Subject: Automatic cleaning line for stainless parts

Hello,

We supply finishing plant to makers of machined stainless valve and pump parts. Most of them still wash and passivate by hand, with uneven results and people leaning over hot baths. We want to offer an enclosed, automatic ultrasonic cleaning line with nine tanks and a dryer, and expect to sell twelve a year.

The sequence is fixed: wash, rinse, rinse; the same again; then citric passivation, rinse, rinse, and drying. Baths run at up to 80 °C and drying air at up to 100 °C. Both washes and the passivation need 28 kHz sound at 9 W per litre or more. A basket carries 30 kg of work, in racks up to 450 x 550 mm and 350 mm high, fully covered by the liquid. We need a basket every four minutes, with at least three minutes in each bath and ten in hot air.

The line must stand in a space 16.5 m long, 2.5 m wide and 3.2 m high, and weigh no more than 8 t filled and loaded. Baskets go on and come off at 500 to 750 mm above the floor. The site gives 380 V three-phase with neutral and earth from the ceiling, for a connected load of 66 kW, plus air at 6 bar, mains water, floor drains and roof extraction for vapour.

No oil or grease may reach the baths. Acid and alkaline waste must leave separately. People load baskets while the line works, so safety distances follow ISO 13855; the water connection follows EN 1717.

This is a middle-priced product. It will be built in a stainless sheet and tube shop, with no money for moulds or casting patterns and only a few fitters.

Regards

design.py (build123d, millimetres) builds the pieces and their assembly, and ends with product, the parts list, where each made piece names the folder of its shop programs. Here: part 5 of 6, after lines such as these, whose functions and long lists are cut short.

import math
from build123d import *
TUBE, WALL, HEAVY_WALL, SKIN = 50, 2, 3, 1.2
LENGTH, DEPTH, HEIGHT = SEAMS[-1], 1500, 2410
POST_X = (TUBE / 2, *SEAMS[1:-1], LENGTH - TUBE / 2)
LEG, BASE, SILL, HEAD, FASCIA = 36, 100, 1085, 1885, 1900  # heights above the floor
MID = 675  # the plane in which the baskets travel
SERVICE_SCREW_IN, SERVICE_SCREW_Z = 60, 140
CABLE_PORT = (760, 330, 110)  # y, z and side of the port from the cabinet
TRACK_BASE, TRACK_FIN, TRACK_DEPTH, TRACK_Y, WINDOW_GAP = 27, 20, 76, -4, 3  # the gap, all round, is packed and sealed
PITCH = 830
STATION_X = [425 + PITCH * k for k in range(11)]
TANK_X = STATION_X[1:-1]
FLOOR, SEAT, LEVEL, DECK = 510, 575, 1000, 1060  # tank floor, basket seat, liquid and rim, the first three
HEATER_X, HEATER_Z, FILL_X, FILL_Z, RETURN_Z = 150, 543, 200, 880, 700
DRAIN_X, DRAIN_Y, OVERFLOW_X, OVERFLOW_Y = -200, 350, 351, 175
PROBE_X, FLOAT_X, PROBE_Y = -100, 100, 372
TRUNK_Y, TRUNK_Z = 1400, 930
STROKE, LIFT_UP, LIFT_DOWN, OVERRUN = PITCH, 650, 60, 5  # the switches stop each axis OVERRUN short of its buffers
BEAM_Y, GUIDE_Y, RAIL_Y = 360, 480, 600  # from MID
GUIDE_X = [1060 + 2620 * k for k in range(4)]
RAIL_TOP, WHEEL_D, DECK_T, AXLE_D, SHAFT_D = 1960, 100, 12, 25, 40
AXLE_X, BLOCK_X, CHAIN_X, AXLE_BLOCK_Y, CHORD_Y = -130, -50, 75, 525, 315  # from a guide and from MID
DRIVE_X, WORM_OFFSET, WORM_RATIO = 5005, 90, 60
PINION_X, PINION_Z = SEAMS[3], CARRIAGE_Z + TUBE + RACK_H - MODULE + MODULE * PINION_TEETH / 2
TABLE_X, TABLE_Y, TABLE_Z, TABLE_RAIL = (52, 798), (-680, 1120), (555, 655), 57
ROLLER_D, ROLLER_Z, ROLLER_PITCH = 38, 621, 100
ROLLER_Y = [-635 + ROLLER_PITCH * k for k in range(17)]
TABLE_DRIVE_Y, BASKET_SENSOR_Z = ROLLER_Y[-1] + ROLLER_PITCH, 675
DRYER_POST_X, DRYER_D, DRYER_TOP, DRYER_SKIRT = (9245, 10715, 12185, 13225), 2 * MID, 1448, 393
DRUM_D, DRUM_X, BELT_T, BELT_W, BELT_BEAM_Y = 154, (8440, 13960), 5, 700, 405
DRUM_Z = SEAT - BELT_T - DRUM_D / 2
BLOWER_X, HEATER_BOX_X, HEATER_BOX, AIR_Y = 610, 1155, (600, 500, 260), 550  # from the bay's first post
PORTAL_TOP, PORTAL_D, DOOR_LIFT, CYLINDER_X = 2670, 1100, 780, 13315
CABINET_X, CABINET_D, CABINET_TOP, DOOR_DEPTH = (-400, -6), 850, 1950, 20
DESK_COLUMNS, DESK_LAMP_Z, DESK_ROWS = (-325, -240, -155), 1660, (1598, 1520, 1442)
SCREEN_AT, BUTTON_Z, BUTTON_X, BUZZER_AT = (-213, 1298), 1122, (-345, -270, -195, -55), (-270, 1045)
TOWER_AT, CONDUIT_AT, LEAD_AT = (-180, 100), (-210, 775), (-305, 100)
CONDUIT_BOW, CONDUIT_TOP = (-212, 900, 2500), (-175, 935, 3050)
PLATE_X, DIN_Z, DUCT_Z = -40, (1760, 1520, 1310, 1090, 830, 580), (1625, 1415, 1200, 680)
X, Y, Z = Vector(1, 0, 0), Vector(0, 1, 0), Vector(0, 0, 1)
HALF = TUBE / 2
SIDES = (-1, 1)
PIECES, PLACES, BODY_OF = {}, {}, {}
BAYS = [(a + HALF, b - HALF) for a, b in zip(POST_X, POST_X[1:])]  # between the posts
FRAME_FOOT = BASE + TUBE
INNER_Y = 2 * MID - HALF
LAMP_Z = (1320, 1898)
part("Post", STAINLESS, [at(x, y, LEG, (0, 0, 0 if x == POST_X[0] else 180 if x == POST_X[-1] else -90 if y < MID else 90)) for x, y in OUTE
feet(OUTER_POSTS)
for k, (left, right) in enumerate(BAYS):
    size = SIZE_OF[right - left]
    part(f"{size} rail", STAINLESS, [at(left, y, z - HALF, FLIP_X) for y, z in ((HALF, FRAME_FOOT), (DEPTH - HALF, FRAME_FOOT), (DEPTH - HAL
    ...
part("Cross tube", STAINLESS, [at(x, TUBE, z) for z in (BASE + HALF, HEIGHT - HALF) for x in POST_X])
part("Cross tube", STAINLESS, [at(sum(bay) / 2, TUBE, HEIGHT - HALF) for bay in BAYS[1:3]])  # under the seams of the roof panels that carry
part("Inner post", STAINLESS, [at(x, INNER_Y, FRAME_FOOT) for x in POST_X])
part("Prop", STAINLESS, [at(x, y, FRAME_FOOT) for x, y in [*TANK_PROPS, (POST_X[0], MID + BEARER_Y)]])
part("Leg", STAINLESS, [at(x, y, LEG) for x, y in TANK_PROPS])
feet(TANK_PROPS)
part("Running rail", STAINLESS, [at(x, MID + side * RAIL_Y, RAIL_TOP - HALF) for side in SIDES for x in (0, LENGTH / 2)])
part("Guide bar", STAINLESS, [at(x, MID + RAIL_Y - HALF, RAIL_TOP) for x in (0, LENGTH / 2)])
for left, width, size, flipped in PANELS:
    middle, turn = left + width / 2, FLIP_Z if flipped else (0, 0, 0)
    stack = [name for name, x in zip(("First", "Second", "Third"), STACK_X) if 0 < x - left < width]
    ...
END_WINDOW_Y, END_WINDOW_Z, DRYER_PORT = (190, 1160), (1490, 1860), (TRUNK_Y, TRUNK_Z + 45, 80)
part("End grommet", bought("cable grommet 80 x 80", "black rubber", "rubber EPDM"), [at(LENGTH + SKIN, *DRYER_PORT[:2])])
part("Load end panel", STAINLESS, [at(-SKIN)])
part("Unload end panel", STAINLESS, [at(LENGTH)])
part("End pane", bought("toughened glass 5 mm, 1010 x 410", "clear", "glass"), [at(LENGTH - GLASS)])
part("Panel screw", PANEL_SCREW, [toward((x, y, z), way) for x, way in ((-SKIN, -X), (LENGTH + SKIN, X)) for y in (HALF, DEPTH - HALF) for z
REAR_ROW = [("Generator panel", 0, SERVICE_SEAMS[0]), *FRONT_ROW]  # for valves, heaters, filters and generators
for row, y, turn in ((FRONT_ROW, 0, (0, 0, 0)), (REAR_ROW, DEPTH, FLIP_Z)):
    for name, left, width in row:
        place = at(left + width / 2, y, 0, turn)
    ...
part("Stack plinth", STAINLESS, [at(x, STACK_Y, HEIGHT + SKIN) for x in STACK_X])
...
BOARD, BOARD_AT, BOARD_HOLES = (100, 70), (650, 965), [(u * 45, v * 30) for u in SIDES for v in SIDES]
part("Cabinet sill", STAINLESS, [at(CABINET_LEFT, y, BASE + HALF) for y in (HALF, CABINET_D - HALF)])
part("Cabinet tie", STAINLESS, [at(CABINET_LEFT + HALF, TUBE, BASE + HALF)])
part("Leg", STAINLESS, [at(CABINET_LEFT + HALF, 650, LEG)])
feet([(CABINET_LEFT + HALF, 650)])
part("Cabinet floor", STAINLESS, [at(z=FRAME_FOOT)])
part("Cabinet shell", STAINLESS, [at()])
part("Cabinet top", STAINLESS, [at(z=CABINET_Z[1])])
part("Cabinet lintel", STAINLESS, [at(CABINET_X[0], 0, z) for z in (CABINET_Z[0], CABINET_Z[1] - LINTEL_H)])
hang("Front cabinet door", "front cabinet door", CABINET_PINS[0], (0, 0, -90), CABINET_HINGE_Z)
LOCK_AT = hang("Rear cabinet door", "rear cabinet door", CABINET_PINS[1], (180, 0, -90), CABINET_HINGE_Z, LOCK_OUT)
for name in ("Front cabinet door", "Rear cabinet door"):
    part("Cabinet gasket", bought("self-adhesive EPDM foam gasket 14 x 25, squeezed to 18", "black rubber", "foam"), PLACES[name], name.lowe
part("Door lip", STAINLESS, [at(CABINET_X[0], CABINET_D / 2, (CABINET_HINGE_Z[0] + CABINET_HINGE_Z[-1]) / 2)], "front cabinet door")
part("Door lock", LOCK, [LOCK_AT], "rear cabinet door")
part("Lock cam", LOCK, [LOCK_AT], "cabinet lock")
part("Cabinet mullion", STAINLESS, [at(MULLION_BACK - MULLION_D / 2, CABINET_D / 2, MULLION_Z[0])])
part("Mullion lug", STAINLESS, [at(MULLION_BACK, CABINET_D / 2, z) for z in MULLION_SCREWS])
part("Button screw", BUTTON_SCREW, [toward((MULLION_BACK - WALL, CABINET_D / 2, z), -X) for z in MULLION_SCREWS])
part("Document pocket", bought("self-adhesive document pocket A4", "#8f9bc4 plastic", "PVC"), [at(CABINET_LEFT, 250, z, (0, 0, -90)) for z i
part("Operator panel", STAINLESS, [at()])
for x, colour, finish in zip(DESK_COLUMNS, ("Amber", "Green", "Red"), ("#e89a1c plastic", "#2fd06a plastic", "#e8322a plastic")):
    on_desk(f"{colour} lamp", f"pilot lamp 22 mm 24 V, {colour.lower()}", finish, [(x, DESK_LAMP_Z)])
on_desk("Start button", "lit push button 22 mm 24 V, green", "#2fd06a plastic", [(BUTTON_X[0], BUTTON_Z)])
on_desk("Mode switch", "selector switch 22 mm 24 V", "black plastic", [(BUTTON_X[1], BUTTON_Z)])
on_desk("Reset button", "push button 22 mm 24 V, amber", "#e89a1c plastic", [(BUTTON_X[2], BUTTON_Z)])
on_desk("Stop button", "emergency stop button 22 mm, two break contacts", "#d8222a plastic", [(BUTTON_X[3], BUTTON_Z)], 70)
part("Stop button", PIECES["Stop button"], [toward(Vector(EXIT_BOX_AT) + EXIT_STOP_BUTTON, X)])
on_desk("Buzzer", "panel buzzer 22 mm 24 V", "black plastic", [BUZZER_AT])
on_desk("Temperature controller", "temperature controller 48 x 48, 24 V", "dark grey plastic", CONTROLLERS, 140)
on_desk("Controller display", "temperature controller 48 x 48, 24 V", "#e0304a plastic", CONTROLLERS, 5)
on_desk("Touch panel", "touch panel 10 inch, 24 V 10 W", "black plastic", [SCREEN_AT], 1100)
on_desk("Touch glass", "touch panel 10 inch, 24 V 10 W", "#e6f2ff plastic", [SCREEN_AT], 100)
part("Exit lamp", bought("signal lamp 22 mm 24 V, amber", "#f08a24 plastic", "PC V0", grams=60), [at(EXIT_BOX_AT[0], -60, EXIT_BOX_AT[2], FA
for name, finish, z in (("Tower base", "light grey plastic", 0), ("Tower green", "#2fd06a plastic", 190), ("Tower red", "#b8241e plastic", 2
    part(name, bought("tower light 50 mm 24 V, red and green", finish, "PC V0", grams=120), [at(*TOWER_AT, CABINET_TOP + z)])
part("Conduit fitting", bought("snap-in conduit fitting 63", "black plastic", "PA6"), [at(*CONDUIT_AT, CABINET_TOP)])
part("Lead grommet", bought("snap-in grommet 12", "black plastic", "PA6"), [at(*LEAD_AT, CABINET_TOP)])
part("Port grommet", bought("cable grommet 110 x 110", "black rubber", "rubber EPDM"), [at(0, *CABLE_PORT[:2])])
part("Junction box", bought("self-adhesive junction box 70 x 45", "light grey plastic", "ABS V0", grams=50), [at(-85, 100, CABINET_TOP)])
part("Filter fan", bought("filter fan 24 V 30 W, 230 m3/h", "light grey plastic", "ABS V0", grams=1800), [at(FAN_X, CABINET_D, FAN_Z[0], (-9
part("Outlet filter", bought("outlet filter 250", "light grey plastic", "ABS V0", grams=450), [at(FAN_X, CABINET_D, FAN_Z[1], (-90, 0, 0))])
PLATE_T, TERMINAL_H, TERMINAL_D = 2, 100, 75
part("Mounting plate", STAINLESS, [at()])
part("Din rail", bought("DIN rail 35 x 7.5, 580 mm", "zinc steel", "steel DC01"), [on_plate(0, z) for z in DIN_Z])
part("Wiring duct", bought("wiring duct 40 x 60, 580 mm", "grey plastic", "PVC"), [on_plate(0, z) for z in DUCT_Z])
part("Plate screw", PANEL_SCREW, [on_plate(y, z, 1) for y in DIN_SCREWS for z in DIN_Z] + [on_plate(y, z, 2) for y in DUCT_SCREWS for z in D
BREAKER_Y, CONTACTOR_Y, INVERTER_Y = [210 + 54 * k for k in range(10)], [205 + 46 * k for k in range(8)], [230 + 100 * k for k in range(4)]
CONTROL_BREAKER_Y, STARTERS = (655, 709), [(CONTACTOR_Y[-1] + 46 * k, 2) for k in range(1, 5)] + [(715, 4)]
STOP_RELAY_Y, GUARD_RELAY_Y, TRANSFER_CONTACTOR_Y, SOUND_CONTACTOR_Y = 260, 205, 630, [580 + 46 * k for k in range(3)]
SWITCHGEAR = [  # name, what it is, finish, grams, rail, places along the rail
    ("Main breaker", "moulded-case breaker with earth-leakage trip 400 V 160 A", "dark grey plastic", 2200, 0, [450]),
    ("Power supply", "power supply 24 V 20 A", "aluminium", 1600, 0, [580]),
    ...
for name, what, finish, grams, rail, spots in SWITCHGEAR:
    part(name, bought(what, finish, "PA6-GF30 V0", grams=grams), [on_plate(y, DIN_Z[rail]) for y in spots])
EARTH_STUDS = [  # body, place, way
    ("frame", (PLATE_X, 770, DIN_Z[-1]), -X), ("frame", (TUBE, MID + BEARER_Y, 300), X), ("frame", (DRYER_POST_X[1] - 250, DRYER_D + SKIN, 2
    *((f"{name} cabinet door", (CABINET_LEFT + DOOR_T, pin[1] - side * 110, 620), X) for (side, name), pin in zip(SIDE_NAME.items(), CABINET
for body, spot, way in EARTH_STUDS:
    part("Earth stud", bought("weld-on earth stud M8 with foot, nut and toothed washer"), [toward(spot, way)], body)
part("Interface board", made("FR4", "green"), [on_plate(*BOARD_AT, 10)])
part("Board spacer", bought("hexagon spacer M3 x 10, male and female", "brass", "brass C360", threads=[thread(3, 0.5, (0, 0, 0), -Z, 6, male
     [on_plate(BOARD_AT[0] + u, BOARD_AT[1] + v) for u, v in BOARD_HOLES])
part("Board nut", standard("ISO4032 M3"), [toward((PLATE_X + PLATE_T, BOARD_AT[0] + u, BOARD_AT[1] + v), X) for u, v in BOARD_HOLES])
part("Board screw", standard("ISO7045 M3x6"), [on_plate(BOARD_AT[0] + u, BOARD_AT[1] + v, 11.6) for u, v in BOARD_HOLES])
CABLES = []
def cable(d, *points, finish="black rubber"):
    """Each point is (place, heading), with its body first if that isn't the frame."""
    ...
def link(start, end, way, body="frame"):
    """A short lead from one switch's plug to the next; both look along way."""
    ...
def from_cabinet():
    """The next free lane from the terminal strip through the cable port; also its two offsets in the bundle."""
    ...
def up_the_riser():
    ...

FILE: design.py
def along_trunk(leave):
    """From the cabinet along the trunk as far as x = leave."""
    points, x, y = up_the_riser()
    lane = (TRUNK_Y + y - RISER[1], TRUNK_Z + 42 + 0.8 * (RISER[0] - x))
    return [*points, ((x, y, 850), Z), ((TRUNK_X + 30, *lane), X), ((leave, *lane), X)]


def out_of_trunk(x):
    """Over the trunk's front edge and down behind the tanks."""
    return [*along_trunk(x - 150), ((x, 1350, 1030), -Y), ((x, 1265, 940), -Z)]


def up_from_trunk(x, z):
    return [*along_trunk(x - 150), ((x, 1400, 1100), Z), ((x, 1400, z), Z)]


def to_dryer(x):
    """Through the end wall, and along the dryer's back."""
    row, column = divmod(sum(any(p[1][0] == LENGTH + 30 for p in c["through"]) for c in CABLES), 4)
    lane = (DRYER_PORT[0] + 13 * (column - 1.5), DRYER_PORT[1] + 13 * (row - 1))
    return [*along_trunk(LENGTH - 400), *(((u, *lane), X) for u in (LENGTH - 100, LENGTH + 30, x - 150) if u <= x - 150)]


HEATER_HEAD_Y, ELECTRODE_Z = BACK_Y + 22 + 69, TANK_UNDER - 38
for x in HEATED_X:
    cable(10, *out_of_trunk(x + HEATER_X - 40), ((x + HEATER_X, 1250, 620), -Z), ((x + HEATER_X, HEATER_HEAD_Y, HEATER_Z + 10), -Y))
    cable(10, ((x + HEATER_X, HEATER_HEAD_Y, HEATER_Z - 10), Y), ((x, 1240, HEATER_Z), -X), ((x - HEATER_X, HEATER_HEAD_Y, HEATER_Z), -Y))
for x in TANK_X:
    for u, r in ((PROBE_X, 8.5), (FLOAT_X, 12)):
        cable(5, *along_trunk(x + u - 150), ((x + u, 1300, DECK + 10), -Y), ((x + u, MID + PROBE_Y + r, DECK + 10), -Y), finish="grey plastic")
for x in WASH_X:
    cable(8, *out_of_trunk(x + PUMP_X + 40), ((x + PUMP_X + 90, SKID_Y, 600), -Z), ((x + PUMP_X + 90, SKID_Y, SKID_Z + OUTLET_Z + 80), -Z))
    cable(5, *out_of_trunk(x + BRIDGE_X), ((x + BRIDGE_X, SKID_Y, BRIDGE_TOP + 22), -Z), finish="grey plastic")
for k, (z, x) in enumerate((z, x) for z in SHELF_Z for x in GENERATOR_X):
    tank, back, rows = WASH_X[k // 2], 1405, TRANSDUCER_Y[k % 2 * 4:][:4]
    points, lane_x, lane_y = up_the_riser()
    feed = [*points[:-2], ((lane_x, 1250, CABLE_PORT[1]), Y)] if k < 2 else points + [((lane_x, lane_y, z + 10), Z)] * (k > 3)
    cable(8, *feed, ((270, 1430, z + 100), X), ((x - 100, 1430, z + 100), X), ((x - 60, back, z + 100), -Y))
    lane, down, port = 1385 + 10 * k, tank + COVER_PORT[0] + 11 * (k % 2 - 0.5), TANK_UNDER + COVER_PORT[1]
    cable(8, ((x + 60, back, z + 50), Y), ((x + 100, 1435, z + 50), X), ((865, 1435, z + 50), X), ((960, 1415, z + 50), X), ((1150, lane, 880), X), ((tank - 100, lane, 880), X) if k > 1 else ((1170, lane, 880), X),
          ((down, 1240, 780), -Z), ((down, 1200, 490), (0, -1, -1)), ((down, 1080, port), -Y), ((down, MID + COVER_Y[1] - 20, port), -Y),
          ((down, rows[0] + 70, port), -Y), ((tank + 17.5, rows[0], ELECTRODE_Z), (-1, -1, 0.5)))
    ends = [(tank + TRANSDUCER_X[-((n + m) % 2)], y + 19, (-1) ** n) for n, y in enumerate(rows) for m in (0, 1)]
    cable(3, *(((x, y, ELECTRODE_Z), X * way) for x, y, way in ends), finish="#c8322a plastic")  # from transducer to transducer
for x in POST_X[1:-1]:
    cable(5, *along_trunk(x - 220), ((x - 130, 1390, 1050), Z), ((x - 70, 1330, 1170), Z), ((x - 70, 1290, 1300), Z), ((x - 15, INNER_Y - HALF - 26, LAMP_Z[0] + 30), X), finish="grey plastic")
TOP_RUN = HEIGHT - TUBE - 25
cable(10, *up_from_trunk(PINION_X + 112, TOP_RUN - 100), ((PINION_X + 112, 1280, TOP_RUN), -Y), ((PINION_X + 177, 620, TOP_RUN), -Y), ((PINION_X + 177, HANGER_Y + 97.5, PINION_Z + 140), -Y))
SWITCH_DROP = GUIDE_X[1] - 260  # where the lift switches' leads come down, beside the guide plate
to_switch = lambda face, y: [("carriage", (DRIVE_X - 250, y, 2190), -X), ("carriage", (SWITCH_DROP + 70, y, 2190), -X), ("carriage", (SWITCH_DROP, y, 2120), -Z),
                             ("carriage", (SWITCH_DROP, y, face[2] + 70), -Z), ("carriage", Vector(face) - X * 60, X)]
for d, shift, *tail in ((10, 0, ("carriage", (DRIVE_X, 1100, 2300), -Y), ("carriage", (DRIVE_X, MID + GUIDE_Y - 190.5, 2295), -Y)),
                        (5, -15, *to_switch(LIFT_SWITCHES[0][0], FLAG_Y - 60)), (5, -30, *to_switch(LIFT_SWITCHES[1][0], FLAG_Y - 45))):
    anchor = DRIVE_X - STROKE / 2 + shift  # the loop to the carriage hangs from the middle of the stroke
    cable(d, *up_from_trunk(anchor - 120, TOP_RUN - 60), ((anchor - 60, 1390, TOP_RUN), X), ((anchor, 1380, TOP_RUN - 60), -Z),
          ("carriage", (DRIVE_X + shift - 120, 1390, 1960), (1, 0, 0.3)), ("carriage", (DRIVE_X + shift, 1330, 2150), Z), ("carriage", (DRIVE_X + shift, 1250, 2285 + 2 * shift) if d > 5 else (DRIVE_X - 110, 1280, 2200 + shift), -Y if d > 5 else (-1, -1, 0)), *tail)
for creep, station in LIFT_SWITCHES:
    link(Vector(creep) - X * 60, Vector(station) - X * 60, -X, "carriage")
for creep, station in WHEEL_SWITCHES:
    cable(5, *up_from_trunk(creep[0], creep[2] - 90), (Vector(creep) + Y * 60, -Y), finish="grey plastic")
    link(Vector(creep) + Y * 60, Vector(station) + Y * 60, Y)
link(*(face + Y * 60 for face in EXIT_SENSORS), Y)
GUARD_LEAD, GUARD_RUN = "yellow plastic", (105, 1850)
for x, way in zip(CURTAIN_X, (1, -1)):
    plug = x + way * (CURTAIN_BAR - 10)
    cable(5, *from_cabinet()[0], ((90, 600, 400), -Y), ((plug - 60 * (way < 0), 180, 400), (way < 0, -1, 0)), ((plug, CURTAIN_Y, 520), Z), ((plug, CURTAIN_Y, CURTAIN_Z[0] + 15), Z), finish=GUARD_LEAD)


def guard_lead(plug, way, shift):
    """From a safety switch to behind the windows."""
    start = plug + (Z if plug.Z < LATCH_Z else X) * shift
    return [(start, way), *[(start + Vector(22, 22, 0), Y)] * (way == X), (Vector(start.X + 22 * (way == X), GUARD_RUN[0] - 10, start.Z), Y)]


backward = lambda points: [(point, -way) for point, way in reversed(points)]
cable(5, *from_cabinet()[0], ((110, 600, 380), -Y), ((800, 160, 380), X), ((POST_X[1], 100, 520), Z), ((POST_X[1], 100, 1550), Z), ((POST_X[1] + 60, 120, SASH_SWITCH_Z - 20), X),
      *backward(guard_lead(*GUARD_PLUGS[0], -20)), finish=GUARD_LEAD)
for first, second in zip(GUARD_PLUGS, GUARD_PLUGS[1:]):
    run = [((x, *GUARD_RUN), X) for x in (first[0].X + 200, second[0].X - 200)] * (second[0].X - first[0].X > 500)
    cable(5, *guard_lead(*first, 20), *run, *backward(guard_lead(*second, -20)), finish=GUARD_LEAD)
cable(8, *from_cabinet()[0], ((500, 880, 400), X), ((TABLE_MID + WEB_X - TABLE_MOTOR_W / 2, TABLE_DRIVE_Y - 105, ROLLER_Z - 120), Y))
points, x, y = up_the_riser()
cable(5, *points, ((x, y, SHELF_Z[2] + 20), Z), ((215, 1280, 720), -Y), (Vector(BASKET_SENSOR) + Vector(-150, 70, 10), X), (Vector(BASKET_SENSOR) + Vector(-40, 76, 0), X), (Vector(BASKET_SENSOR) + Y * 60, (1, -1, 0)), finish="grey plastic")
for left in DRYER_POST_X[:2]:
    blower, heater = left + BLOWER_X - 230, left + HEATER_BOX_X + HEATER_BOX[0] / 2 + 56
    for x, way, d in ((blower - 80, X, 8), (heater + 80, -X, 10)):
        cable(d, *to_dryer(x), ((x, 1400, 1350), Z), ((x, 1300, ROOF_Z + 30), -Y), ((x, 750, ROOF_Z + 30), -Y), (Vector(x, AIR_Y, ROOF_Z + BOX_PORT_Z) + way * 80, way))
    x, y = left + AIR_PROBE[0], AIR_PROBE[1]
    cable(5, *to_dryer(x), ((x, 1400, 1350), Z), ((x, 1320, ROOF_Z + 15), -Y), ((x, y + 8.5, ROOF_Z + 10), -Y), finish="grey plastic")
cable(5, *to_dryer(DOORWAY_SWITCH_X + 160), ((DOORWAY_SWITCH_X + 60, 1330, 750), -Z), (EXIT_SENSORS[0] + Y * 60, -Y), finish="grey plastic")
x = DRYER_POST_X[2] + GATE_PROBE[0]
cable(5, *to_dryer(x), ((x, 1400, 1350), Z), ((x, 1320, ROOF_Z + 15), -Y), ((x, GATE_PROBE[1] + 12, ROOF_Z + 10), -Y), finish="grey plastic")
cable(8, *to_dryer(DRUM_X[1] - 300), ((DRUM_X[1] - 196, BELT_MOTOR_Y, DRUM_Z + 163), -Z))
VALVE_TOP = CYLINDER_TOP + 70
cable(5, *to_dryer(PORTAL_X - 60), ((PORTAL_X - 40, 1375, 1200), Z), ((PORTAL_X - 40, 1375, ROOF_Z - 15), Z), ((PORTAL_X - 35, 1345, ROOF_Z + 12), -Y), ((PORTAL_X - 10, PORTAL_D + 70, ROOF_Z + 12), -Y),
      ((PORTAL_X, PORTAL_D + 8, ROOF_Z + 80), Z), ((PORTAL_X, PORTAL_D + 8, PORTAL_TOP - 20), Z), ((PORTAL_X, PORTAL_D - 30, PORTAL_TOP + 15), -Y),
      ((PORTAL_X + 10, PORTAL_Y + 225, PORTAL_TOP + 6), -Y), ((VALVE_X, PORTAL_Y + VALVE_Y + 11, VALVE_TOP), -Y), finish="grey plastic")
cable(5, *to_dryer(PORTAL_X - 110), ((PORTAL_X - 110, 1375, 1100), Z), ((PORTAL_X - 110, 1375, ROOF_Z - 15), Z), ((PORTAL_X - 110, 1350, ROOF_Z + 10), -Y), ((PORTAL_X - 110, 80, ROOF_Z + 8), -Y),
      ((PORTAL_X - 20, -25, ROOF_Z + 25), X), ((EXIT_BOX_AT[0], -30, EXIT_BOX_AT[2] + 50), -Z), ((EXIT_BOX_AT[0], -30, EXIT_BOX_AT[2] + 11), -Z), finish="grey plastic")
cable(3, ((VALVE_X + 13, PORTAL_Y + VALVE_Y, VALVE_TOP + 12), X), ((CYLINDER_X + 60, PORTAL_Y + 30, CYLINDER_TOP + 15), -Z), ((CYLINDER_X + 29, PORTAL_Y, CYLINDER_TOP - 80), -X), finish="grey plastic")  # reed switches
cable(3, ((VALVE_X + 13, PORTAL_Y + VALVE_Y, VALVE_TOP + 2), X), ((CYLINDER_X + 55, PORTAL_Y + 10, CYLINDER_TOP + 15), -Z), (HOLDING_VALVE_AT + Vector(45, 0, 16), -Z), finish="grey plastic")

# Air, 6 bar to the regulator and 1.5 bar from there: door valve, holding valve, the cylinder's lower port.
AIR = "#3a78c8 plastic"
cable(8, (Vector(REGULATOR_AT) + Vector(28, -20, 0), -Y), ((CYLINDER_X - 35, PORTAL_D + 30, 1350), Z), ((CYLINDER_X - 29, PORTAL_D - 8, 1500), Z), ((CYLINDER_X - 29, PORTAL_D - 8, PORTAL_TOP - 110), Z),
      ((CYLINDER_X - 29, PORTAL_D - 90, VALVE_TOP - 35), -Y), ((VALVE_X, PORTAL_Y + VALVE_Y + 11, VALVE_TOP - 35), -Y), finish=AIR)
cable(8, ((VALVE_X + 13, PORTAL_Y + VALVE_Y, VALVE_TOP - 10), X), ((CYLINDER_X + 75, PORTAL_Y + 40, CYLINDER_TOP + 15), -Z), (HOLDING_VALVE_AT + Vector(12, 70, 100), -Z),
      (HOLDING_VALVE_AT + Vector(12, 12, 0), -Y), finish=AIR)

# Earth wires
EARTH = "#9ac22c plastic"
on_plate_stud, on_frame, on_dryer, *on_doors = [(body, Vector(spot) + way * 16, -way) for body, spot, way in EARTH_STUDS]
cable(6, ((PLATE_X - TERMINAL_D, 695, DIN_Z[-1]), -X), ((PLATE_X - 95, 715, DIN_Z[-1]), Y), ((PLATE_X - 60, 742, DIN_Z[-1]), (1, 0.7, 0)), on_plate_stud, finish=EARTH)
cable(6, *from_cabinet()[0], ((130, 1000, 300), Y), on_frame, finish=EARTH)
cable(6, *to_dryer(on_dryer[1].X - 30), ((on_dryer[1].X, 1430, 800), -Z), ((on_dryer[1].X, 1430, 330), -Z), on_dryer, finish=EARTH)
for stud, side, y in zip(on_doors, SIDES, (205, 690)):  # each hangs in a loop, which pays out over the door's whole swing
    cable(4, ((PLATE_X - TERMINAL_D, y, DIN_Z[-1] - 15), -X), ((CABINET_X[0] + 130, stud[1].Y - side * 30, 360), -X), stud, finish=EARTH)

# Inside the cabinet: supply, tower, operator panel, and from each rail of switchgear to the next.
cable(54, (CONDUIT_TOP, -Z), (CONDUIT_BOW, (-0.05, -0.15, -1)), ((*CONDUIT_AT, CABINET_TOP + 22), -Z))
cable(32, ((*CONDUIT_AT, CABINET_TOP + 22), -Z), ((*CONDUIT_AT, CABINET_TOP - 5), -Z), ((PLATE_X - 250, 600, DIN_Z[0] + 60), -Y), ((PLATE_X - 95, 450, DIN_Z[0] + 10), X))
cable(4, ((TOWER_AT[0] - 26, TOWER_AT[1], CABINET_TOP + 275), (-1, 0, 2)), ((TOWER_AT[0] - 45, TOWER_AT[1], CABINET_TOP + 315), -X), ((TOWER_AT[0] - 72, TOWER_AT[1], CABINET_TOP + 275), (-0.25, 0, -1)),
      ((LEAD_AT[0] + 8, LEAD_AT[1], CABINET_TOP + 70), (-0.2, 0, -1)), ((*LEAD_AT, CABINET_TOP + 10), -Z), ((*LEAD_AT, CABINET_TOP - 30), -Z), ((-200, 150, 1200), -Z), ((PLATE_X - 85, 220, DIN_Z[3]), X))
for (x, z), depth, (y, rail, out) in ([(spot, 75, (y, 2, 90)) for y, spot in zip(CONTACTOR_Y, CONTROLLERS)] + [(SCREEN_AT, 40, (300, 3, 85)), ((BUTTON_X[3], BUTTON_Z), 48, (STOP_RELAY_Y, 0, 115))]
                                      + [(spot, 48, (320 + 15 * k, 3, 85)) for k, spot in enumerate([*((x, BUTTON_Z) for x in BUTTON_X[:3]), BUZZER_AT, *((x, DESK_LAMP_Z) for x in DESK_COLUMNS)])]):
    cable(5, ((x, DESK_Y + depth, z), Y), ((min(x, -230), 120, (z + DIN_Z[rail]) / 2), (0, 0.3, DIN_Z[rail] - z > 0 or -1)), ((PLATE_X - out, y, DIN_Z[rail]), X), finish="#3a5fc8 plastic")
MAIN, SUPPLY, DRIVES, TRANSFER = (450, 0, 95), (580, 0, 115), (330, 0, 110), (TRANSFER_CONTACTOR_Y, 4, 110)  # a device as its y, its rail and its depth
STARTER_FACES, SOUND_FACES = [(y, rail, 100) for y, rail in STARTERS], [(y, 3, 90) for y in SOUND_CONTACTOR_Y]
terminal = lambda y: (y, 5, TERMINAL_D)

def jumper(d, first, second, finish="#c8322a plastic"):
    (y0, rail0, out0), (y1, rail1, out1) = first, second
    start, end = (PLATE_X - out0, y0, DIN_Z[rail0] - 8), (PLATE_X - out1, y1, DIN_Z[rail1] + 8)
    cable(d, (start, -X), ((PLATE_X - 190, (y0 + y1) / 2, (start[2] + end[2]) / 2), Vector(end) - Vector(start)), (end, X), finish=finish)


jumper(26, MAIN, (BREAKER_Y[4], 1, 76))
for first, second in [
        ((480, 0, 95), (CONTROL_BREAKER_Y[1], 0, 76)), ((CONTROL_BREAKER_Y[1] - 12, 0, 76), (CONTROL_BREAKER_Y[0] + 12, 0, 76)), ((CONTROL_BREAKER_Y[0], 0, 76), SUPPLY),
        ((BREAKER_Y[8], 1, 76), (345, 0, 110)), (DRIVES, (INVERTER_Y[2], 4, 140)), ((315, 0, 110), TRANSFER), (TRANSFER, (INVERTER_Y[1], 4, 140)),
        *(((INVERTER_Y[k] + 20, 4, 140), (INVERTER_Y[k + 1] - 20, 4, 140)) for k in (0, 2)), *(((y, 4, 140), terminal(y)) for y in INVERTER_Y),
        *(((a, 1, 76), (b, 2, 90)) for a, b in zip(BREAKER_Y, CONTACTOR_Y)), *(((y + 12, 2, 90), terminal(y + 12)) for y in CONTACTOR_Y),
        *(((BREAKER_Y[9] + 12 * k, 1, 76), face) for k, face in enumerate(SOUND_FACES, -1)), *((face, terminal(652 + 8 * k)) for k, face in enumerate(SOUND_FACES)),
        *(((CONTROL_BREAKER_Y[1] + 4 * k, 0, 76), face) for k, face in enumerate(STARTER_FACES)), *((face, terminal(555 + 12 * k)) for k, face in enumerate(STARTER_FACES))]:
    jumper(7, first, second)
for first, second in [  # 24 V and signals; one lead serves a row of coils or inverters
        ((560, 0, 115), (500, 3, 85)), ((STOP_RELAY_Y, 0, 115), DRIVES), ((STOP_RELAY_Y - 10, 0, 115), (GUARD_RELAY_Y, 0, 115)), ((GUARD_RELAY_Y + 10, 0, 115), (TRANSFER_CONTACTOR_Y - 15, 4, 110)),
        ((STOP_RELAY_Y + 10, 0, 115), terminal(280)), ((GUARD_RELAY_Y, 0, 115), terminal(250)), ((STOP_RELAY_Y + 15, 0, 115), (240, 3, 85)), ((480, 3, 85), terminal(680)),
        *(((430 + 8 * k, 3, 85), face) for k, face in enumerate([(CONTACTOR_Y[-1] - 12, 2, 90), (STARTERS[0][0] - 12, 2, 100), (SOUND_CONTACTOR_Y[0] - 12, 3, 90), (INVERTER_Y[0] - 20, 4, 140), (STARTERS[-1][0] - 12, 4, 100)]))]:
    jumper(5, first, second, "#3a5fc8 plastic")
for u, (y, rail, out) in zip((*BOARD_INPUTS, *BOARD_OUTPUTS), ((GUARD_RELAY_Y - 10, 0, 115), (510, 3, 85), *map(terminal, (640, 628, 615)))):
    side = 1 if u in BOARD_INPUTS else -1
    cable(5, ((PLATE_X - out, y, DIN_Z[rail]), -X), *[((PLATE_X - 220, 600, DIN_Z[2]), -Z)] * (rail == 0), ((PLATE_X - 120, BOARD_AT[0] - u, BOARD_AT[1] + side * 70), -Z * side),
          ((PLATE_X - 11.6, BOARD_AT[0] - u, BOARD_AT[1] + side * BOARD_EDGE), X), finish="#3a5fc8 plastic")
for y in BREAKER_Y[1:]:  # from breaker to breaker; one core of three is drawn
    cable(7, ((PLATE_X - 30, y - 46, DIN_Z[1] + 41), Z), ((PLATE_X - 30, y - 27, DIN_Z[1] + 66), Y), ((PLATE_X - 30, y - 8, DIN_Z[1] + 41), -Z), finish="#c8322a plastic")
cable(5, ((FAN_X + 95, CABINET_D - FAN_DEPTH, FAN_Z[0] + 95), -Y), ((-160, 700, 650), -Z), ((PLATE_X - TERMINAL_D, 688, DIN_Z[5]), X), finish="#3a5fc8 plastic")

# Hoses: each wash tank spills into its reservoir and is refilled through pump, filter and check valve; a full reservoir spills to the drain, and its valve empties it there.
# The last rinse of a module spills into the one before, and that one to the drain.
# Hoses of 32 and 25 bore go over barbed tails of those sizes and are held by worm-drive clips; each is drawn butting, without the clip
HOSE, SPILL = "#d8dcd8 plastic", (MID + OVERFLOW_Y, TANK_UNDER - NIPPLE_L)
LARGE_HOSE, SMALL_HOSE = (d + 2 * HOSE_WALL for d in (TAIL_D, SMALL_TAIL_D))
for wash, warm, cold in zip(WASH_X, WARM_RINSE_X, COLD_RINSE_X):
    cable(LARGE_HOSE, ((wash + OVERFLOW_X, *SPILL), -Z), ((wash + OVERFLOW_X, RESERVOIR_FRONT_Y - NIPPLE_L, SKID_Z + RESERVOIR_INLET_Z), Y), finish=HOSE)
    cable(LARGE_HOSE, ((wash + RESERVOIR_SIDES[1] + NIPPLE_L, SKID_Y, SKID_Z + OUTLET_Z), X), ((wash + PUMP_X - 110, SKID_Y, SKID_Z + OUTLET_Z), X), finish=HOSE)
    cable(SMALL_HOSE, ((wash + PUMP_X - 45, SKID_Y, SKID_Z + OUTLET_Z + 95), Z), ((wash + PUMP_X + 40, FILTER_Y, SKID_Z + 270), X), ((wash + FILTER_X - 85, FILTER_Y, SKID_Z + 300), X), finish=HOSE)
    cable(SMALL_HOSE, ((wash + FILTER_X - 85, FILTER_Y, SKID_Z + 70), -X), ((wash + PUMP_X + 60, 1410, SKID_Z + 100), -X), ((wash + PUMP_X - 120, 1410, 450), Z), ((wash + 500, 1400, RETURN_Z), -X),
          ((wash + 140, 1320, RETURN_Z), (-1, -0.5, 0)), ((wash, BACK_Y + CHECK_VALVE_L, RETURN_Z), -Y), finish=HOSE)
    cable(LARGE_HOSE, ((wash + RESERVOIR_SIDES[0] - CHECK_VALVE_L, SKID_Y, SKID_Z + SPILL_Z), -X), ((wash + SPILL_X - 65, 1165, 395), (0.15, -1, -0.2)), ((wash + SPILL_X, MID + DRAIN_Y, FRAME_FOOT + TUBE + NIPPLE_L), -Z), finish=HOSE)
    on_valve, on_header = (spot + X * wash + way * NIPPLE_L for spot, way in DUMP_TAILS)
    cable(SMALL_HOSE, (on_valve, -X), ((on_header.X, SKID_Y, on_valve.Z), -Y), (on_header, -Y), finish=HOSE)
    cable(LARGE_HOSE, ((warm + OVERFLOW_X, *SPILL), -Z), ((warm + OVERFLOW_X, MID + DRAIN_Y, FRAME_FOOT + TUBE + NIPPLE_L), -Z), finish=HOSE)
    cable(LARGE_HOSE, ((cold + OVERFLOW_X, *SPILL), -Z), ((cold + 200, 950, 330), (-1, 1, 0)), ((cold, 1230, 480), (-1, 0.3, 0.6)), ((cold - 350, 1270, RETURN_Z), -X), ((warm + 150, 1270, RETURN_Z), -X),
          ((warm, BACK_Y + NIPPLE_L, RETURN_Z), -Y), finish=HOSE)

# ---------------------------------------------------------------- joins and order of assembly


class Layout:
    """The boxes of all copies, from which seams and assembly steps are listed."""

    def __init__(self, children):
        names = [f"{piece}-{k + 1}" for piece, places in PLACES.items() for k in range(len(places))]
        self.place = dict(zip(names, (place for places in PLACES.values() for place in places)))
        self.box, own = {}, {}
        for name, child in zip(names, children):
            piece = name.rpartition("-")[0]
            if piece not in own:
                own[piece] = Compound.cast(child.wrapped.Located(Location().wrapped)).bounding_box(optimal=True)
            low, high = own[piece].min, own[piece].max
            corners = [(self.place[name] * Pos(x, y, z)).position for x in (low.X, high.X) for y in (low.Y, high.Y) for z in (low.Z, high.Z)]
            self.box[name] = [(min(values), max(values)) for values in zip(*corners)]
        self.left = dict.fromkeys(names)

    def centre(self, name):
        return Vector(*(sum(span) / 2 for span in self.box[name]))

    def shared(self, a, b):
        """How far two boxes overlap along each axis, least first."""
        return sorted(min(p[1], q[1]) - max(p[0], q[0]) for p, q in zip(self.box[a], self.box[b]))

    def join(self, how, first, second=None):
        """Joins the copies of the pieces named that lie against each other on one body."""
        ones, others = each(first), each(second or first)
        pairs = [(a, b) for k, a in enumerate(ones) for b in (others if second else others[k + 1:]) if BODY_OF[a] == BODY_OF[b]]
        return [[a, b, how] for a, b in pairs if (overlap := self.shared(a, b))[0] > -0.25 and overlap[1] > 0.5]

    def put(self, pieces, way=Z, travel=None, where=None, body=None, unit=False, farthest_first=False, **words):
        """Steps for those copies of the pieces that aren't in yet. way: a direction, one for each place, a list of moves, or OWN for a screw's axis."""
        steps = []
        for name in [n for n in each(pieces)[::-1 if farthest_first else 1] if n in self.left and body in (None, BODY_OF[n]) and (not where or where(self.centre(n)))]:
            del self.left[name]
            heading = Plane(self.place[name]).z_dir if way is OWN else way(self.centre(name)) if callable(way) else way
            step = words or ({"path": [tuple(move) for move in heading]} if isinstance(heading, list) else {"from": [round(c, 4) + 0.0 for c in heading], "travel": travel})
            if steps and steps[-1][1] == step and (unit or all(self.shared(name, other)[0] < -1 for other in steps[-1][0])):
                steps[-1][0].append(name)
            else:
                steps.append(([name], step))
        return [{"put": names, **step} for names, step in steps]


OWN = "along its own axis"


def each(pieces):
    return [f"{piece}-{k + 1}" for piece in pieces.split(", ") for k in range(len(PLACES[piece]))]


def on(body, piece):
    return [name for name in each(piece) if BODY_OF[name] == body]


def group(name, steps, way, travel=None):
    """What is built aside, and then put in as one."""
    return [{"group": name, "steps": steps}, {"put": ["@" + name], **({"path": [tuple(move) for move in way]} if isinstance(way, list) else {"from": tuple(way), "travel": travel})}]


def outward(point):
    return Y if point.Y > MID else -Y


def near(x, reach):
    return lambda point: abs(point.X - x) < reach


RAILS = "Short rail, Middle rail, Long rail, Middle window rail, Long window rail"
FRAME = f"Post, {RAILS}, Cross tube, Inner post, Prop, Middle bearer, Long bearer, Running rail, Fascia brace, Table bearer, Cabinet sill, Cabinet tie"
DRYER_FRAME = "Dryer post, Exit post, Hot bay rail, Last bay rail, Exit rail, Dryer tie, Portal post, Portal bar"
TROUGHS, TRACKS, SASH_BARS = "Heated trough, Rinse trough", "Long track, Middle track, Jamb", "Long sash rail, Middle sash rail, Sash stile, Pull stile"
PANES, HEADERS, BRACKETS = "Long pane, Middle pane", "Drain header, Fill header", "Gate guide, Tunnel end, Cylinder plate, Portal brace"
SERVICE_PANELS, DOORS = ", ".join(dict.fromkeys(row[0] for row in REAR_ROW)), "Unload door, Unload leaf, Front cabinet door, Rear cabinet door"
DESK_DEVICES = "Amber lamp, Green lamp, Red lamp, Start button, Mode switch, Reset button, Stop button, Buzzer"
RAIL_DEVICES = ", ".join(dict.fromkeys(row[0] for row in SWITCHGEAR))
TABLE_RAILS, CEILINGS, CHORD_NAMES = "Left table rail, Right table rail", "Hot bay ceiling, Last bay ceiling", "Chord, Rack chord"


def joins(layout):
    """All welds are TIG. Glue is epoxy under the transducers and the safety switches (so that they can't be taken off), silicone round the panes and behind the wool boards,
    and the bought part's own adhesive under glides, stops, pulls, gaskets, lagging, pockets and the junction box.

    Screws and set screws on the drives go in with thread locker."""
    join = layout.join
    return [
        *join("weld", FRAME), *join("weld", DRYER_FRAME), *join("weld", "Foot plate", "Post, Leg"), *join("weld", "Leg", f"Cross tube, Cabinet tie, {DRYER_FRAME}"),
        *join("weld", "Panel hook, Panel standoff, Curtain lug, Switch plate, Stop block, Motor hanger, Splash wall, Cable trunk, Generator shelf, Pump skid, Load bay panel, Long apron, Middle apron, Drain header, Hinge block, Cabinet floor", FRAME),
        *join("weld", "Guide bar"), *join("weld", "Guide bar", "Running rail"), *join("weld", "Cable trunk"), *join("weld", "Splash guard", "Long apron"), *join("weld", "Stack plinth", "First stack roof, Second stack roof, Third stack roof, Exhaust cone"),
        *join("weld", TROUGHS, "Tank end, Weir, High weir, Tank rim, Basket seat, Seat guide, Hose nipple, Heater socket, Drain valve, Fill valve, Check valve, Cover standoff, Transducer stud"),
        *join("weld", "Tank rim", "Tank end"),
        *join("weld", "Probe socket", "Tank rim, Probe bridge, Hot bay roof, Last bay roof"), *join("weld", "Inlet cap", "Fill header, Backflow preventer"),
        *join("snap", "Cover grommet", "Transducer cover"), *join("snap", "Shelf grommet", "Generator shelf"), *join("snap", "End grommet", "Unload end panel"),
        *join("weld", HEADERS), *join("weld", HEADERS, "Drop pipe, Outfall pipe, Hose nipple, Fill valve, Drain cap, Fill cap"), *join("weld", "Drop pipe", "Drain valve"), *join("weld", "Drain nipple", "Reservoir valve, Drain header"),
        *join("weld", "Reservoir", "Reservoir front, Reservoir end, Hose nipple, Spill valve, Reservoir valve, Pump skid"), *join("weld", "Probe bridge", "Reservoir front, Reservoir end"),
        *join("weld", "Reservoir front", "Hose nipple"), *join("glue", "Transducer", TROUGHS), *join("rests", "Generator", "Generator shelf"),
        *join("snap", "Flush pull", SERVICE_PANELS), *join("snap", "Door pull, Door lock", DOORS), *join("weld", "Hinge leaf, Door lip", DOORS),
        *join("glue", TRACKS), *join("glue", SASH_BARS, PANES), *join("glue", "Sash glide", "Long track, Middle track"), *join("glue", "Sash stop, Sash switch", "Jamb"),
        *join("glue", "Sash pull, Sash magnet", "Sash stile, Pull stile"), *join("snap", "Finger cup", "Pull stile"), *join("glue", "End pane", "Unload end panel"),
        *join("glue", "Door switch", "Short rail"), *join("glue", "Door magnet, Cabinet gasket", DOORS),
        *join("weld", f"{CHORD_NAMES}, Guide plate, Carriage tie, Drive tie, Reducer plate"), *join("press", "Guide buffer, Top buffer, Guide socket", "Guide shaft"),
        *join("weld", "Idler bracket", "Idler lug, Chain guard"), *join("weld", "Guide plate", "Chain guard, Rack tray"), *join("weld", "Tray hanger", "Rack tray, Rack chord"), *join("weld", "Drive tray", "Reducer plate"),
        *join("press", "Cross pin", "Left line shaft, Right line shaft, Head shaft"), *join("press", "Chain pin", "Chain clamp"), *join("weld", "Switch bracket", "Guide plate, Idler bracket, Belt beam"),
        *join("weld", "Lift beam"), *join("weld", "Lift beam", "Hook, Beam bracket"), *join("weld", "Beam bracket", "Chain anchor, Switch flag"),
        *join("weld", "Basket hoop", "Basket tray, Basket ring, Basket handle"), *join("weld", "Basket handle", "Handle collar"), *join("weld", "Tray rod", "Basket tray"),
        *join("weld", TABLE_RAILS, "Table tie, Nose plate, Table nut, Rail cover nut, Basket stop, Basket guide"), *join("press", "Roller bush", TABLE_RAILS), *join("weld", "Roller stub", "Roller tube"),
        *join("weld", f"Tunnel floor, {CEILINGS}", "Dryer tie"),
        *join("weld", f"Tunnel wall, Dryer skirt, Exit skirt, Exit end skirt, Belt motor plate, {BRACKETS}", DRYER_FRAME), *join("weld", "Air duct", "Hot bay ceiling"),
        *join("rests", "Hot bay roof wool", "Hot bay ceiling"), *join("rests", "Last bay roof wool", "Last bay ceiling"),
        *join("weld", "Belt beam", "Dryer tie, Tunnel floor, Bed tie, Take up arm, Exit stop"), *join("weld", "Take up lug", "Take up arm"), *join("weld", "Nip guard", "Bed tie"),
        *join("weld", "Return runner", "Tunnel floor, Dryer tie, Wear strip"), *join("clamp", "Wear cap", "Wear strip"), *join("glue", "Drum lagging", "Drum tube"), *join("weld", "Strip rail", "Dryer tie"),
        *join("clamp", "Strip rail", "Strip curtain"),
        *join("rests", "Heater box wool", "Hot bay roof"), *join("glue", "Gate wool", "Gate"), *join("glue", "End wool", "Tunnel end"),
        *join("weld", "Dryer trunk, Dryer handle", "Hot bay panel, Last bay panel"), *join("weld", "Bed runner", "Bed tie, Wear strip"), *join("weld", "Drum disc", "Drum tube, Head shaft, Tail shaft"),
        *join("weld", "Heater box", "Heater box end, Heater box lid, Hot bay roof"), *join("weld", "Gate", "Gate lug, Gate rail"), *join("clamp", "Gate rail", "Gate strips"), *join("weld", "Exit box", "Gate guide"), *join("snap", "Exit lamp, Stop button", "Exit box"),
        *join("weld", "Cabinet shell", "Cabinet floor, Cabinet top, Mounting plate, Operator panel, Hinge block"), *join("glue", "Document pocket", DOORS), *join("glue", "Junction box", "Cabinet top"),
        *join("weld", "Mullion lug, Cabinet lintel", "Cabinet floor, Cabinet top"), *join("weld", "Earth stud", f"Mounting plate, Prop, Dryer skirt, {DOORS}"), *join("glue", "Touch glass", "Touch panel"),
        *join("snap", f"{DESK_DEVICES}, Temperature controller, Touch panel", "Operator panel"), *join("snap", "Tower base, Conduit fitting, Lead grommet", "Cabinet top"),
        *join("snap", "Filter fan, Outlet filter", "Cabinet shell"), *join("snap", "Port grommet", "Load end panel"), *join("snap", RAIL_DEVICES, "Din rail"),
    ]


def frame_steps(put):
    main = lambda p: p.X < LENGTH
    return [
        *put("Post", Z, 2500), *put(RAILS, outward, 100, lambda p: not 100 < p.Y < MID), *put("Fascia brace", -Y, 100), *put("Cross tube", Z, 2400, lambda p: p.Z < SILL),
        *put("Inner post, Prop, Middle bearer, Long bearer", Z, 2400), *put("Table bearer", -Y, 1200, lambda p: p.Y > MID), *put("Table bearer", -Y, 100),
        *put("Running rail, Guide bar, Switch plate", Z, 600), *put("Cross tube, Middle rail", Z, 100), *put("Motor hanger", [-Y * 60, -X * 200, Z * 400]), *put("Curtain lug", lambda p: X if p.X > MID else -X, 60),
        *put("Cabinet sill, Cabinet tie", Z, 100), *put("Leg, Foot plate, Foot nut, Levelling foot", -Z, 120, main), *put("Panel hook, Panel standoff", outward, 60), *put("Earth stud", [X * 30, -Y * 1200], where=near(TUBE, 20)),
        *put("Cable trunk", -X, 9300, farthest_first=True), *put("Splash wall", -X, 1100), *put("Generator shelf", Y, 400), *put("Pump skid", Y, 400),
    ]


def tank_steps(put):
    """All that is welded to a tank's floor goes on before its transducers are bonded."""
    steps = [*put("Drain header", -X, 8500, farthest_first=True), *put("Drain cap", -Y, 1100), *put("Hose nipple", -Y, 1100, lambda p: FRAME_FOOT < p.Z < 300 and p.Y < BACK_Y)]
    for k, x in reversed(list(enumerate(TANK_X, 1))):
        here = lambda p: -PITCH / 2 + 70 < p.X - x < PITCH / 2 + 70 and p.Y < BACK_Y
        rim = group(f"rim {k}", [*put("Tank rim", Z, 50, here), *put("Probe socket", -Z, 30, here)], Z, 50)
        steps += group(f"tank {k}", [*put(TROUGHS, Z, 600, here), *put("Weir, High weir, Basket seat, Seat guide", Z, 600, here), *put("Tank end", lambda p: X if p.X > x else -X, 50, here), *rim,
                                     *put("Hose nipple", -Z, 80, lambda p: here(p) and 400 < p.Z < FLOOR), *put("Drain valve, Cover standoff, Transducer stud, Transducer", -Z, 160, here)], [Z * 20, -X * (x + 700)])
    steps += [*put("Outfall pipe", -Z, 120), *put("Drop pipe, Heater socket, Fill valve", Y, 600), *put("Hose nipple, Check valve", Y, 500, lambda p: FLOOR < p.Z < FILL_Z - 50),
              *put("Fill header", -X, 8500, farthest_first=True), *put("Fill cap, Inlet cap, Backflow preventer", Y, 400), *put("Long apron, Middle apron, Splash guard", lambda p: [Z * 100, outward(p) * 450]),
              *put("Hose nipple", Y, 450, lambda p: p.Y < RESERVOIR_FRONT_Y), *put("Reservoir front, Reservoir, Reservoir end, Hose nipple, Spill valve, Reservoir valve", Y, 450), *put("Drain nipple", Y, 450)]
    for k, x in enumerate(WASH_X, 1):
        bridge, cover = near(x + BRIDGE_X, 50), near(x, COVER_X)
        steps += group(f"bridge {k}", put("Probe bridge, Probe socket", -Z, 30, bridge), [Z * 20, Y * 450])
        steps += group(f"cover {k}", [*put("Transducer cover", Z, 50, cover), *put("Cover grommet", Y, 30, cover)], [-Z * 110, -Y * 1100])
    return steps + [
        *put("Cover screw", [-Z * 20, -Y * 1100]), *put("Pump, Filter", Y, 450), *put("Unit bolt", lambda p: [Z * 18, *[-Y * 20, Z * 450] * (p.Y < SKID_Y), Y * 400]), *put("Heater", OWN, 1100),
        *put("Level probe", [Z * 140, Y * 400], where=lambda p: p.Z < FLOOR), *put("Temperature probe, Level probe", [Z * 450, Y * 600], where=lambda p: p.X < LENGTH), *put("Shelf grommet", [Z * 20, Y * 300]),
    ]


def table_steps(put):
    from_side = lambda p: X if p.X > TABLE_MID else -X
    steps = [*put("Left table rail, Table tie, Right table rail, Basket stop, Basket guide", Z, 150), *put("Nose plate", -Y, 50), *put("Table nut, Rail cover nut", from_side, 60)]
    for k in range(1, len(ROLLER_Y) + 1):
        steps += group(f"roller {k}", put("Roller tube, Roller stub", from_side, 60, body=f"roller {k}"), X, 800)
    steps += [*put("Roller bush", from_side, 80), *put("Table motor, Table output", [-X * 50, Y * 200], unit=True), *put("Table motor screw", OWN, 80), *put("Roller sprocket, Drive sprocket, Roller collar", from_side, 80),
              *put("Lock screw", [-Y * 6, X * 80], body="table drive"), *put("Lock screw", lambda p: [-Z * 9, from_side(p) * 80], where=lambda p: p.X < TABLE_X[1]),
              *put("Table chain", in_place="threaded"), *put("Left rail cover, Right rail cover", from_side, 50), *put("Nose cover", -Y, 50),
              *put("Button screw, Rail cover screw", OWN, 30, lambda p: TABLE_X[0] < p.X < TABLE_X[1] and p.Z > SERVICE_SCREW_Z + TUBE)]
    return [*group("roller table", steps, [Z * 220, -Y * 1900]), *put("Table bolt", [-Z * 75, -Y * 1300]), *put("Load bay panel", -Y, 60), *put("Basket sensor", OWN, 450, near(STATION_X[0], 10)),
            *put("Sensor nut", lambda p: [Y * 400] if p.Y > SPLASH_Y else [-Y * 55, Z * 200, -Y * 1200], where=near(STATION_X[0], 10)), *put("Generator", Y, 450)]


def bearing(put, name, way, travel, where, body):
    return put(f"{name} housing, {name} insert", way, travel, where, unit=True) + put("Lock screw", OWN, 60, where, body)


def lift_switches(put, back, where):
    return [*put("Sensor nut", -Y, 60, lambda p: where(p) and p.X > back, "carriage"), *put("Sensor, Sensor nut", -X, 70, where, "carriage")]


def carriage_steps(put):
    upper, main = lambda p: p.Z > RAIL_TOP, lambda p: p.X < DRUM_X[0] - 150
    steps = [*put("Guide plate, Chord, Rack chord, Carriage tie", Z, 100), *put("Drive tie, Reducer plate, Drive tray", -Z, 100), *put("Switch bracket", -Z, 100, lambda p: p.Z > HEAD),
             *lift_switches(put, SWITCH_BACKS[0], lambda p: p.Z > HEAD - 100), *put("Rack", Z, 60), *put("Rack bolt", OWN, 80), *put("Tray hanger, Rack tray", -Z, 60)]
    posts = [(side, lambda p, x=x, side=side: abs(p.X - x) < 100 and side * (p.Y - MID) > 0) for side in SIDES for x in GUIDE_X]
    for k, (_, here) in enumerate(posts, 1):
        steps += group(f"guide {k}", put("Guide shaft, Guide socket", Z, 60, here), -Z, 60)
    steps += put("Guide washer, Guide bolt", OWN, 60)
    for k, x in enumerate(GUIDE_X, 1):
        here = near(x + AXLE_X, 60)
        steps += group(f"axle {k}", [*put("Axle", Z, 50, here), *(step for side in SIDES for step in bearing(put, "Axle", Y * side, 150, lambda p: here(p) and side * (p.Y - MID) > 0, f"axle {k}")),
                                     *put("Wheel", outward, 100, here), *put("Set screw", OWN, 30, here)], -Z, 1100)
    drive = [*put("Lift motor, Lift rotor, Lift output", Z, 50, unit=True), *put("Sleeve coupling", -Y, 100, lambda p: p.Y > sum(CROSS_Y) / 2),
             *group("cross shaft", [*put("Cross shaft", Z, 30), *put("Key", Z, 30)], -Y, 60), *put("Sleeve coupling", -Y, 100),
             *put("Front reducer, Front worm, Front output", -Y, 100, unit=True), *put("Set screw", OWN, 30, body="lift rotor")]
    for side, name in SIDE_NAME.items():
        away = lambda p: X if p.X > DRIVE_X else -X
        drive += put("Shaft coupling, Left line shaft, Right line shaft", away, 150, body=f"{name} shaft")
        for x in sorted([x + u for x in GUIDE_X for u in (BLOCK_X, CHAIN_X)], key=lambda x: abs(x - DRIVE_X)):
            here, travel = lambda p: abs(p.X - x) < 30 and side * (p.Y - MID) > 0, 4200 - abs(x - DRIVE_X)
            drive += [*put("Lift sprocket", away, travel, here), *bearing(put, "Block", away, travel, here, f"{name} shaft")]
        drive += put("Cross pin", Y * side, 80, body=f"{name} shaft")
    steps += [*put("Axle bolt", OWN, 40, lambda p: upper(p) and abs(p.X - DRIVE_X) > 100), *group("lift drive", drive, Z, 300), *put("Axle bolt, Block washer, Block bolt", OWN, 40, upper), *put("Top buffer", -Z, 1000)]
    for name in SIDE_NAME.values():
        body = f"{name} beam"
        steps += group(body, put("Lift beam, Hook, Beam bracket, Chain anchor, Switch flag, Linear bushing, Bushing screw", Z, 150, body=body), -Z, 300)
    steps += put("Guide buffer", -Z, 120)
    for k, (side, here) in enumerate(posts, 1):
        steps += group(f"foot {k}", [*put("Idler bracket, Idler lug", Z, 60, here), *put("Switch bracket", -X, 60, here)], [-Z * 14, Y * side * 150])
        steps += put("Idler hub, Idler", X, 60, here, unit=True)
    steps += [*put("Idler bolt", OWN, 50), *put("Idler nut", lambda p: [-X * 12, outward(p) * 100]), *put("Lift chain", in_place="threaded"), *put("Clamp backer", X, 80)]
    for k, (side, here) in enumerate(posts, 1):
        steps += group(f"clamp {k}", put("Chain clamp, Chain pin", Y * side, 30, here), [Y * side * 22, X * 80])
    steps += [*put("Clamp spacer", Z, 60), *put("Clamp screw", OWN, 45), *put("Chain guard", -Y, 100), *lift_switches(put, SWITCH_BACKS[1], lambda p: True)]
    steps = [*put("Traverse motor, Traverse output", [Y * 120, X * 300, Z * 400], unit=True), *put("Flange screw", [-Y * 60, X * 100, Z * 400], where=main), *put("Sensor", OWN, 200), *put("Sensor nut", OWN, 70, main),
             *group("carriage", steps, -X, 9300)]
    for k, x in reversed(list(enumerate(TANK_X, 1))):
        body = f"basket {k}"
        steps += group(body, [*put("Basket tray, Tray rod, Basket hoop, Basket ring, Basket handle", Z, 800, body=body), *put("Handle collar", Y, 60, body=body)], [Z * 520, -X * (x + 800)])
    return steps + [*put("Stop block", Z, 500), *put("Rail buffer", OWN, 40), *put("Pinion", -Y, 50), *put("Set screw", OWN, 30),
                    *put("Tube lamp", [-Y * 5, -X * 100, -Z * 60, Y * 400]), *put("Light curtain", lambda p: [(X if p.X < MID else -X) * 100, -Y * 200]),
                    *put("Button screw", OWN, 20, lambda p: abs(p.Y - CURTAIN_Y) < 5)]


def skin_steps(put):
    steps = []
    for k, (left, right) in enumerate(BAYS[1:-1], 1):
        here, sashes = near((left + right) / 2, (right - left) / 2), []
        for name, side in zip((f"left sash {k}", f"right sash {k}"), SIDES):
            middle, stiles = next(at[0] for body, at, _ in SASHES if body == name), "Sash stile, Pull stile"
            closing = [*put(stiles, Z, 50, lambda p: side * (p.X - middle) > 0, body=name), *put("Sash magnet", Z, 250, body=name)]
            sashes += group(name, [*put(PANES, Z, 50, body=name), *put(SASH_BARS, lambda p: Z * (1 if p.Z > HEAD - 200 else -1), 100, lambda p: abs(p.Z - (SILL + HEAD) / 2) > 100, body=name),
                                   *group(f"{name} stile", closing, X * side, 100), *put(stiles, -X * side, 100, body=name), *put("Sash pull, Finger cup", -Y, 30, body=name)], Z, 100)
        low = [*put(TRACKS, Z, 50, lambda p: here(p) and p.Z < SILL + 100), *put("Sash glide", Z, 50, here)]
        steps += group(f"window {k}", [*low, *sashes, *put("Jamb", lambda p: X if p.X > (left + right) / 2 else -X, 100, here), *put(TRACKS, Z, 100, here),
                                       *put("Sash stop, Sash switch", lambda p: [X * 40] * (p.Y < TRACK_DEPTH + TRACK_Y) + [Y * 100], where=here)], -Y, 150)
    steps += [*put("Window packer", -Y, 80), *put("Window screw", OWN, 70), *put("Door switch", -Z, 50), *put("Panel screw", OWN, 20, lambda p: abs(p.Y - INNER_Y) < 50), *put("Load end panel", -X, 500),
              *group("end wall", [*put("Unload end panel", X, 50), *put("End pane", -X, 50), *put("End grommet", X, 50)], X, 50), *put("Short fascia, Middle fascia, Long fascia, Short rear panel, Middle rear panel, Long rear panel", outward, 50),
              *put("Short roof, Middle roof, Long roof, First stack roof, Second stack roof, Third stack roof, Stack plinth, Exhaust cone", Z, 100), *put("Panel screw", OWN, 20),
              *put(SERVICE_PANELS, lambda p: [Z * 8, outward(p) * 60]), *put("Flush pull", OWN, 40), *put("Button screw", OWN, 30, lambda p: p.Z < FRAME_FOOT)]
    return steps + door_steps(put, "unload door", -Y, near(UNLOAD_PINS[0][0], 100), True) + door_steps(put, "unload leaf", -Y, near(UNLOAD_PINS[1][0], 100))


def door_steps(put, body, way, where, folded_back=False):
    hinges = [step for z in UNLOAD_HINGE_Z + CABINET_HINGE_Z for step in put("Hinge block, Hinge leaf", way, 60, lambda p: where(p) and abs(p.Z - z) < 1, unit=True)]
    fittings = [*put("Earth stud, Cabinet gasket, Door lip, Door magnet", way if folded_back else -way, 30, body=body), *put("Door pull", OWN, 40, body=body)]
    leaf = group(body, put(DOORS, way, 100, body=body) + fittings, way, 100)
    return [*(hinges + leaf if folded_back else leaf + hinges), *put("Document pocket", way, 30, body=body)]


def cabinet_steps(put):
    unit = lambda pieces, spots: [step for x, z in spots for step in put(pieces, -Y, 100, lambda p: abs(p.X - x) < 20 and abs(p.Z - z) < 20, unit=True)]
    return [
        *put("Cabinet floor, Cabinet shell", -X, 500), *group("mounting plate", put("Mounting plate, Board spacer, Board nut", OWN, 30), -X, 500), *put("Cabinet top", Z, 50), *put("Operator panel", -Y, 50),
        *put("Earth stud", -X, 450, near(PLATE_X, 20)), *put("Mullion lug, Cabinet lintel", -X, 60), *put("Port grommet", -X, 500),
        *put("Din rail, Wiring duct, Plate screw, Interface board, Board screw", -X, 450), *put(RAIL_DEVICES, -X, 450),
        *put(DESK_DEVICES, -Y, 80, lambda p: p.X < 0), *unit("Temperature controller, Controller display", CONTROLLERS), *unit("Touch panel, Touch glass", [SCREEN_AT]),
        *put("Tower base, Tower green, Tower red", Z, 50, unit=True), *put("Conduit fitting, Lead grommet, Junction box", Z, 50), *put("Filter fan, Outlet filter", Y, 150),
        *put("Cabinet mullion", -X, 50), *put("Button screw", OWN, 50),
        *door_steps(put, "front cabinet door", -X, lambda p: p.Y < 100), *door_steps(put, "rear cabinet door", -X, lambda p: p.Y > 100), *put("Door lock, Lock cam", -X, 80, unit=True),
    ]
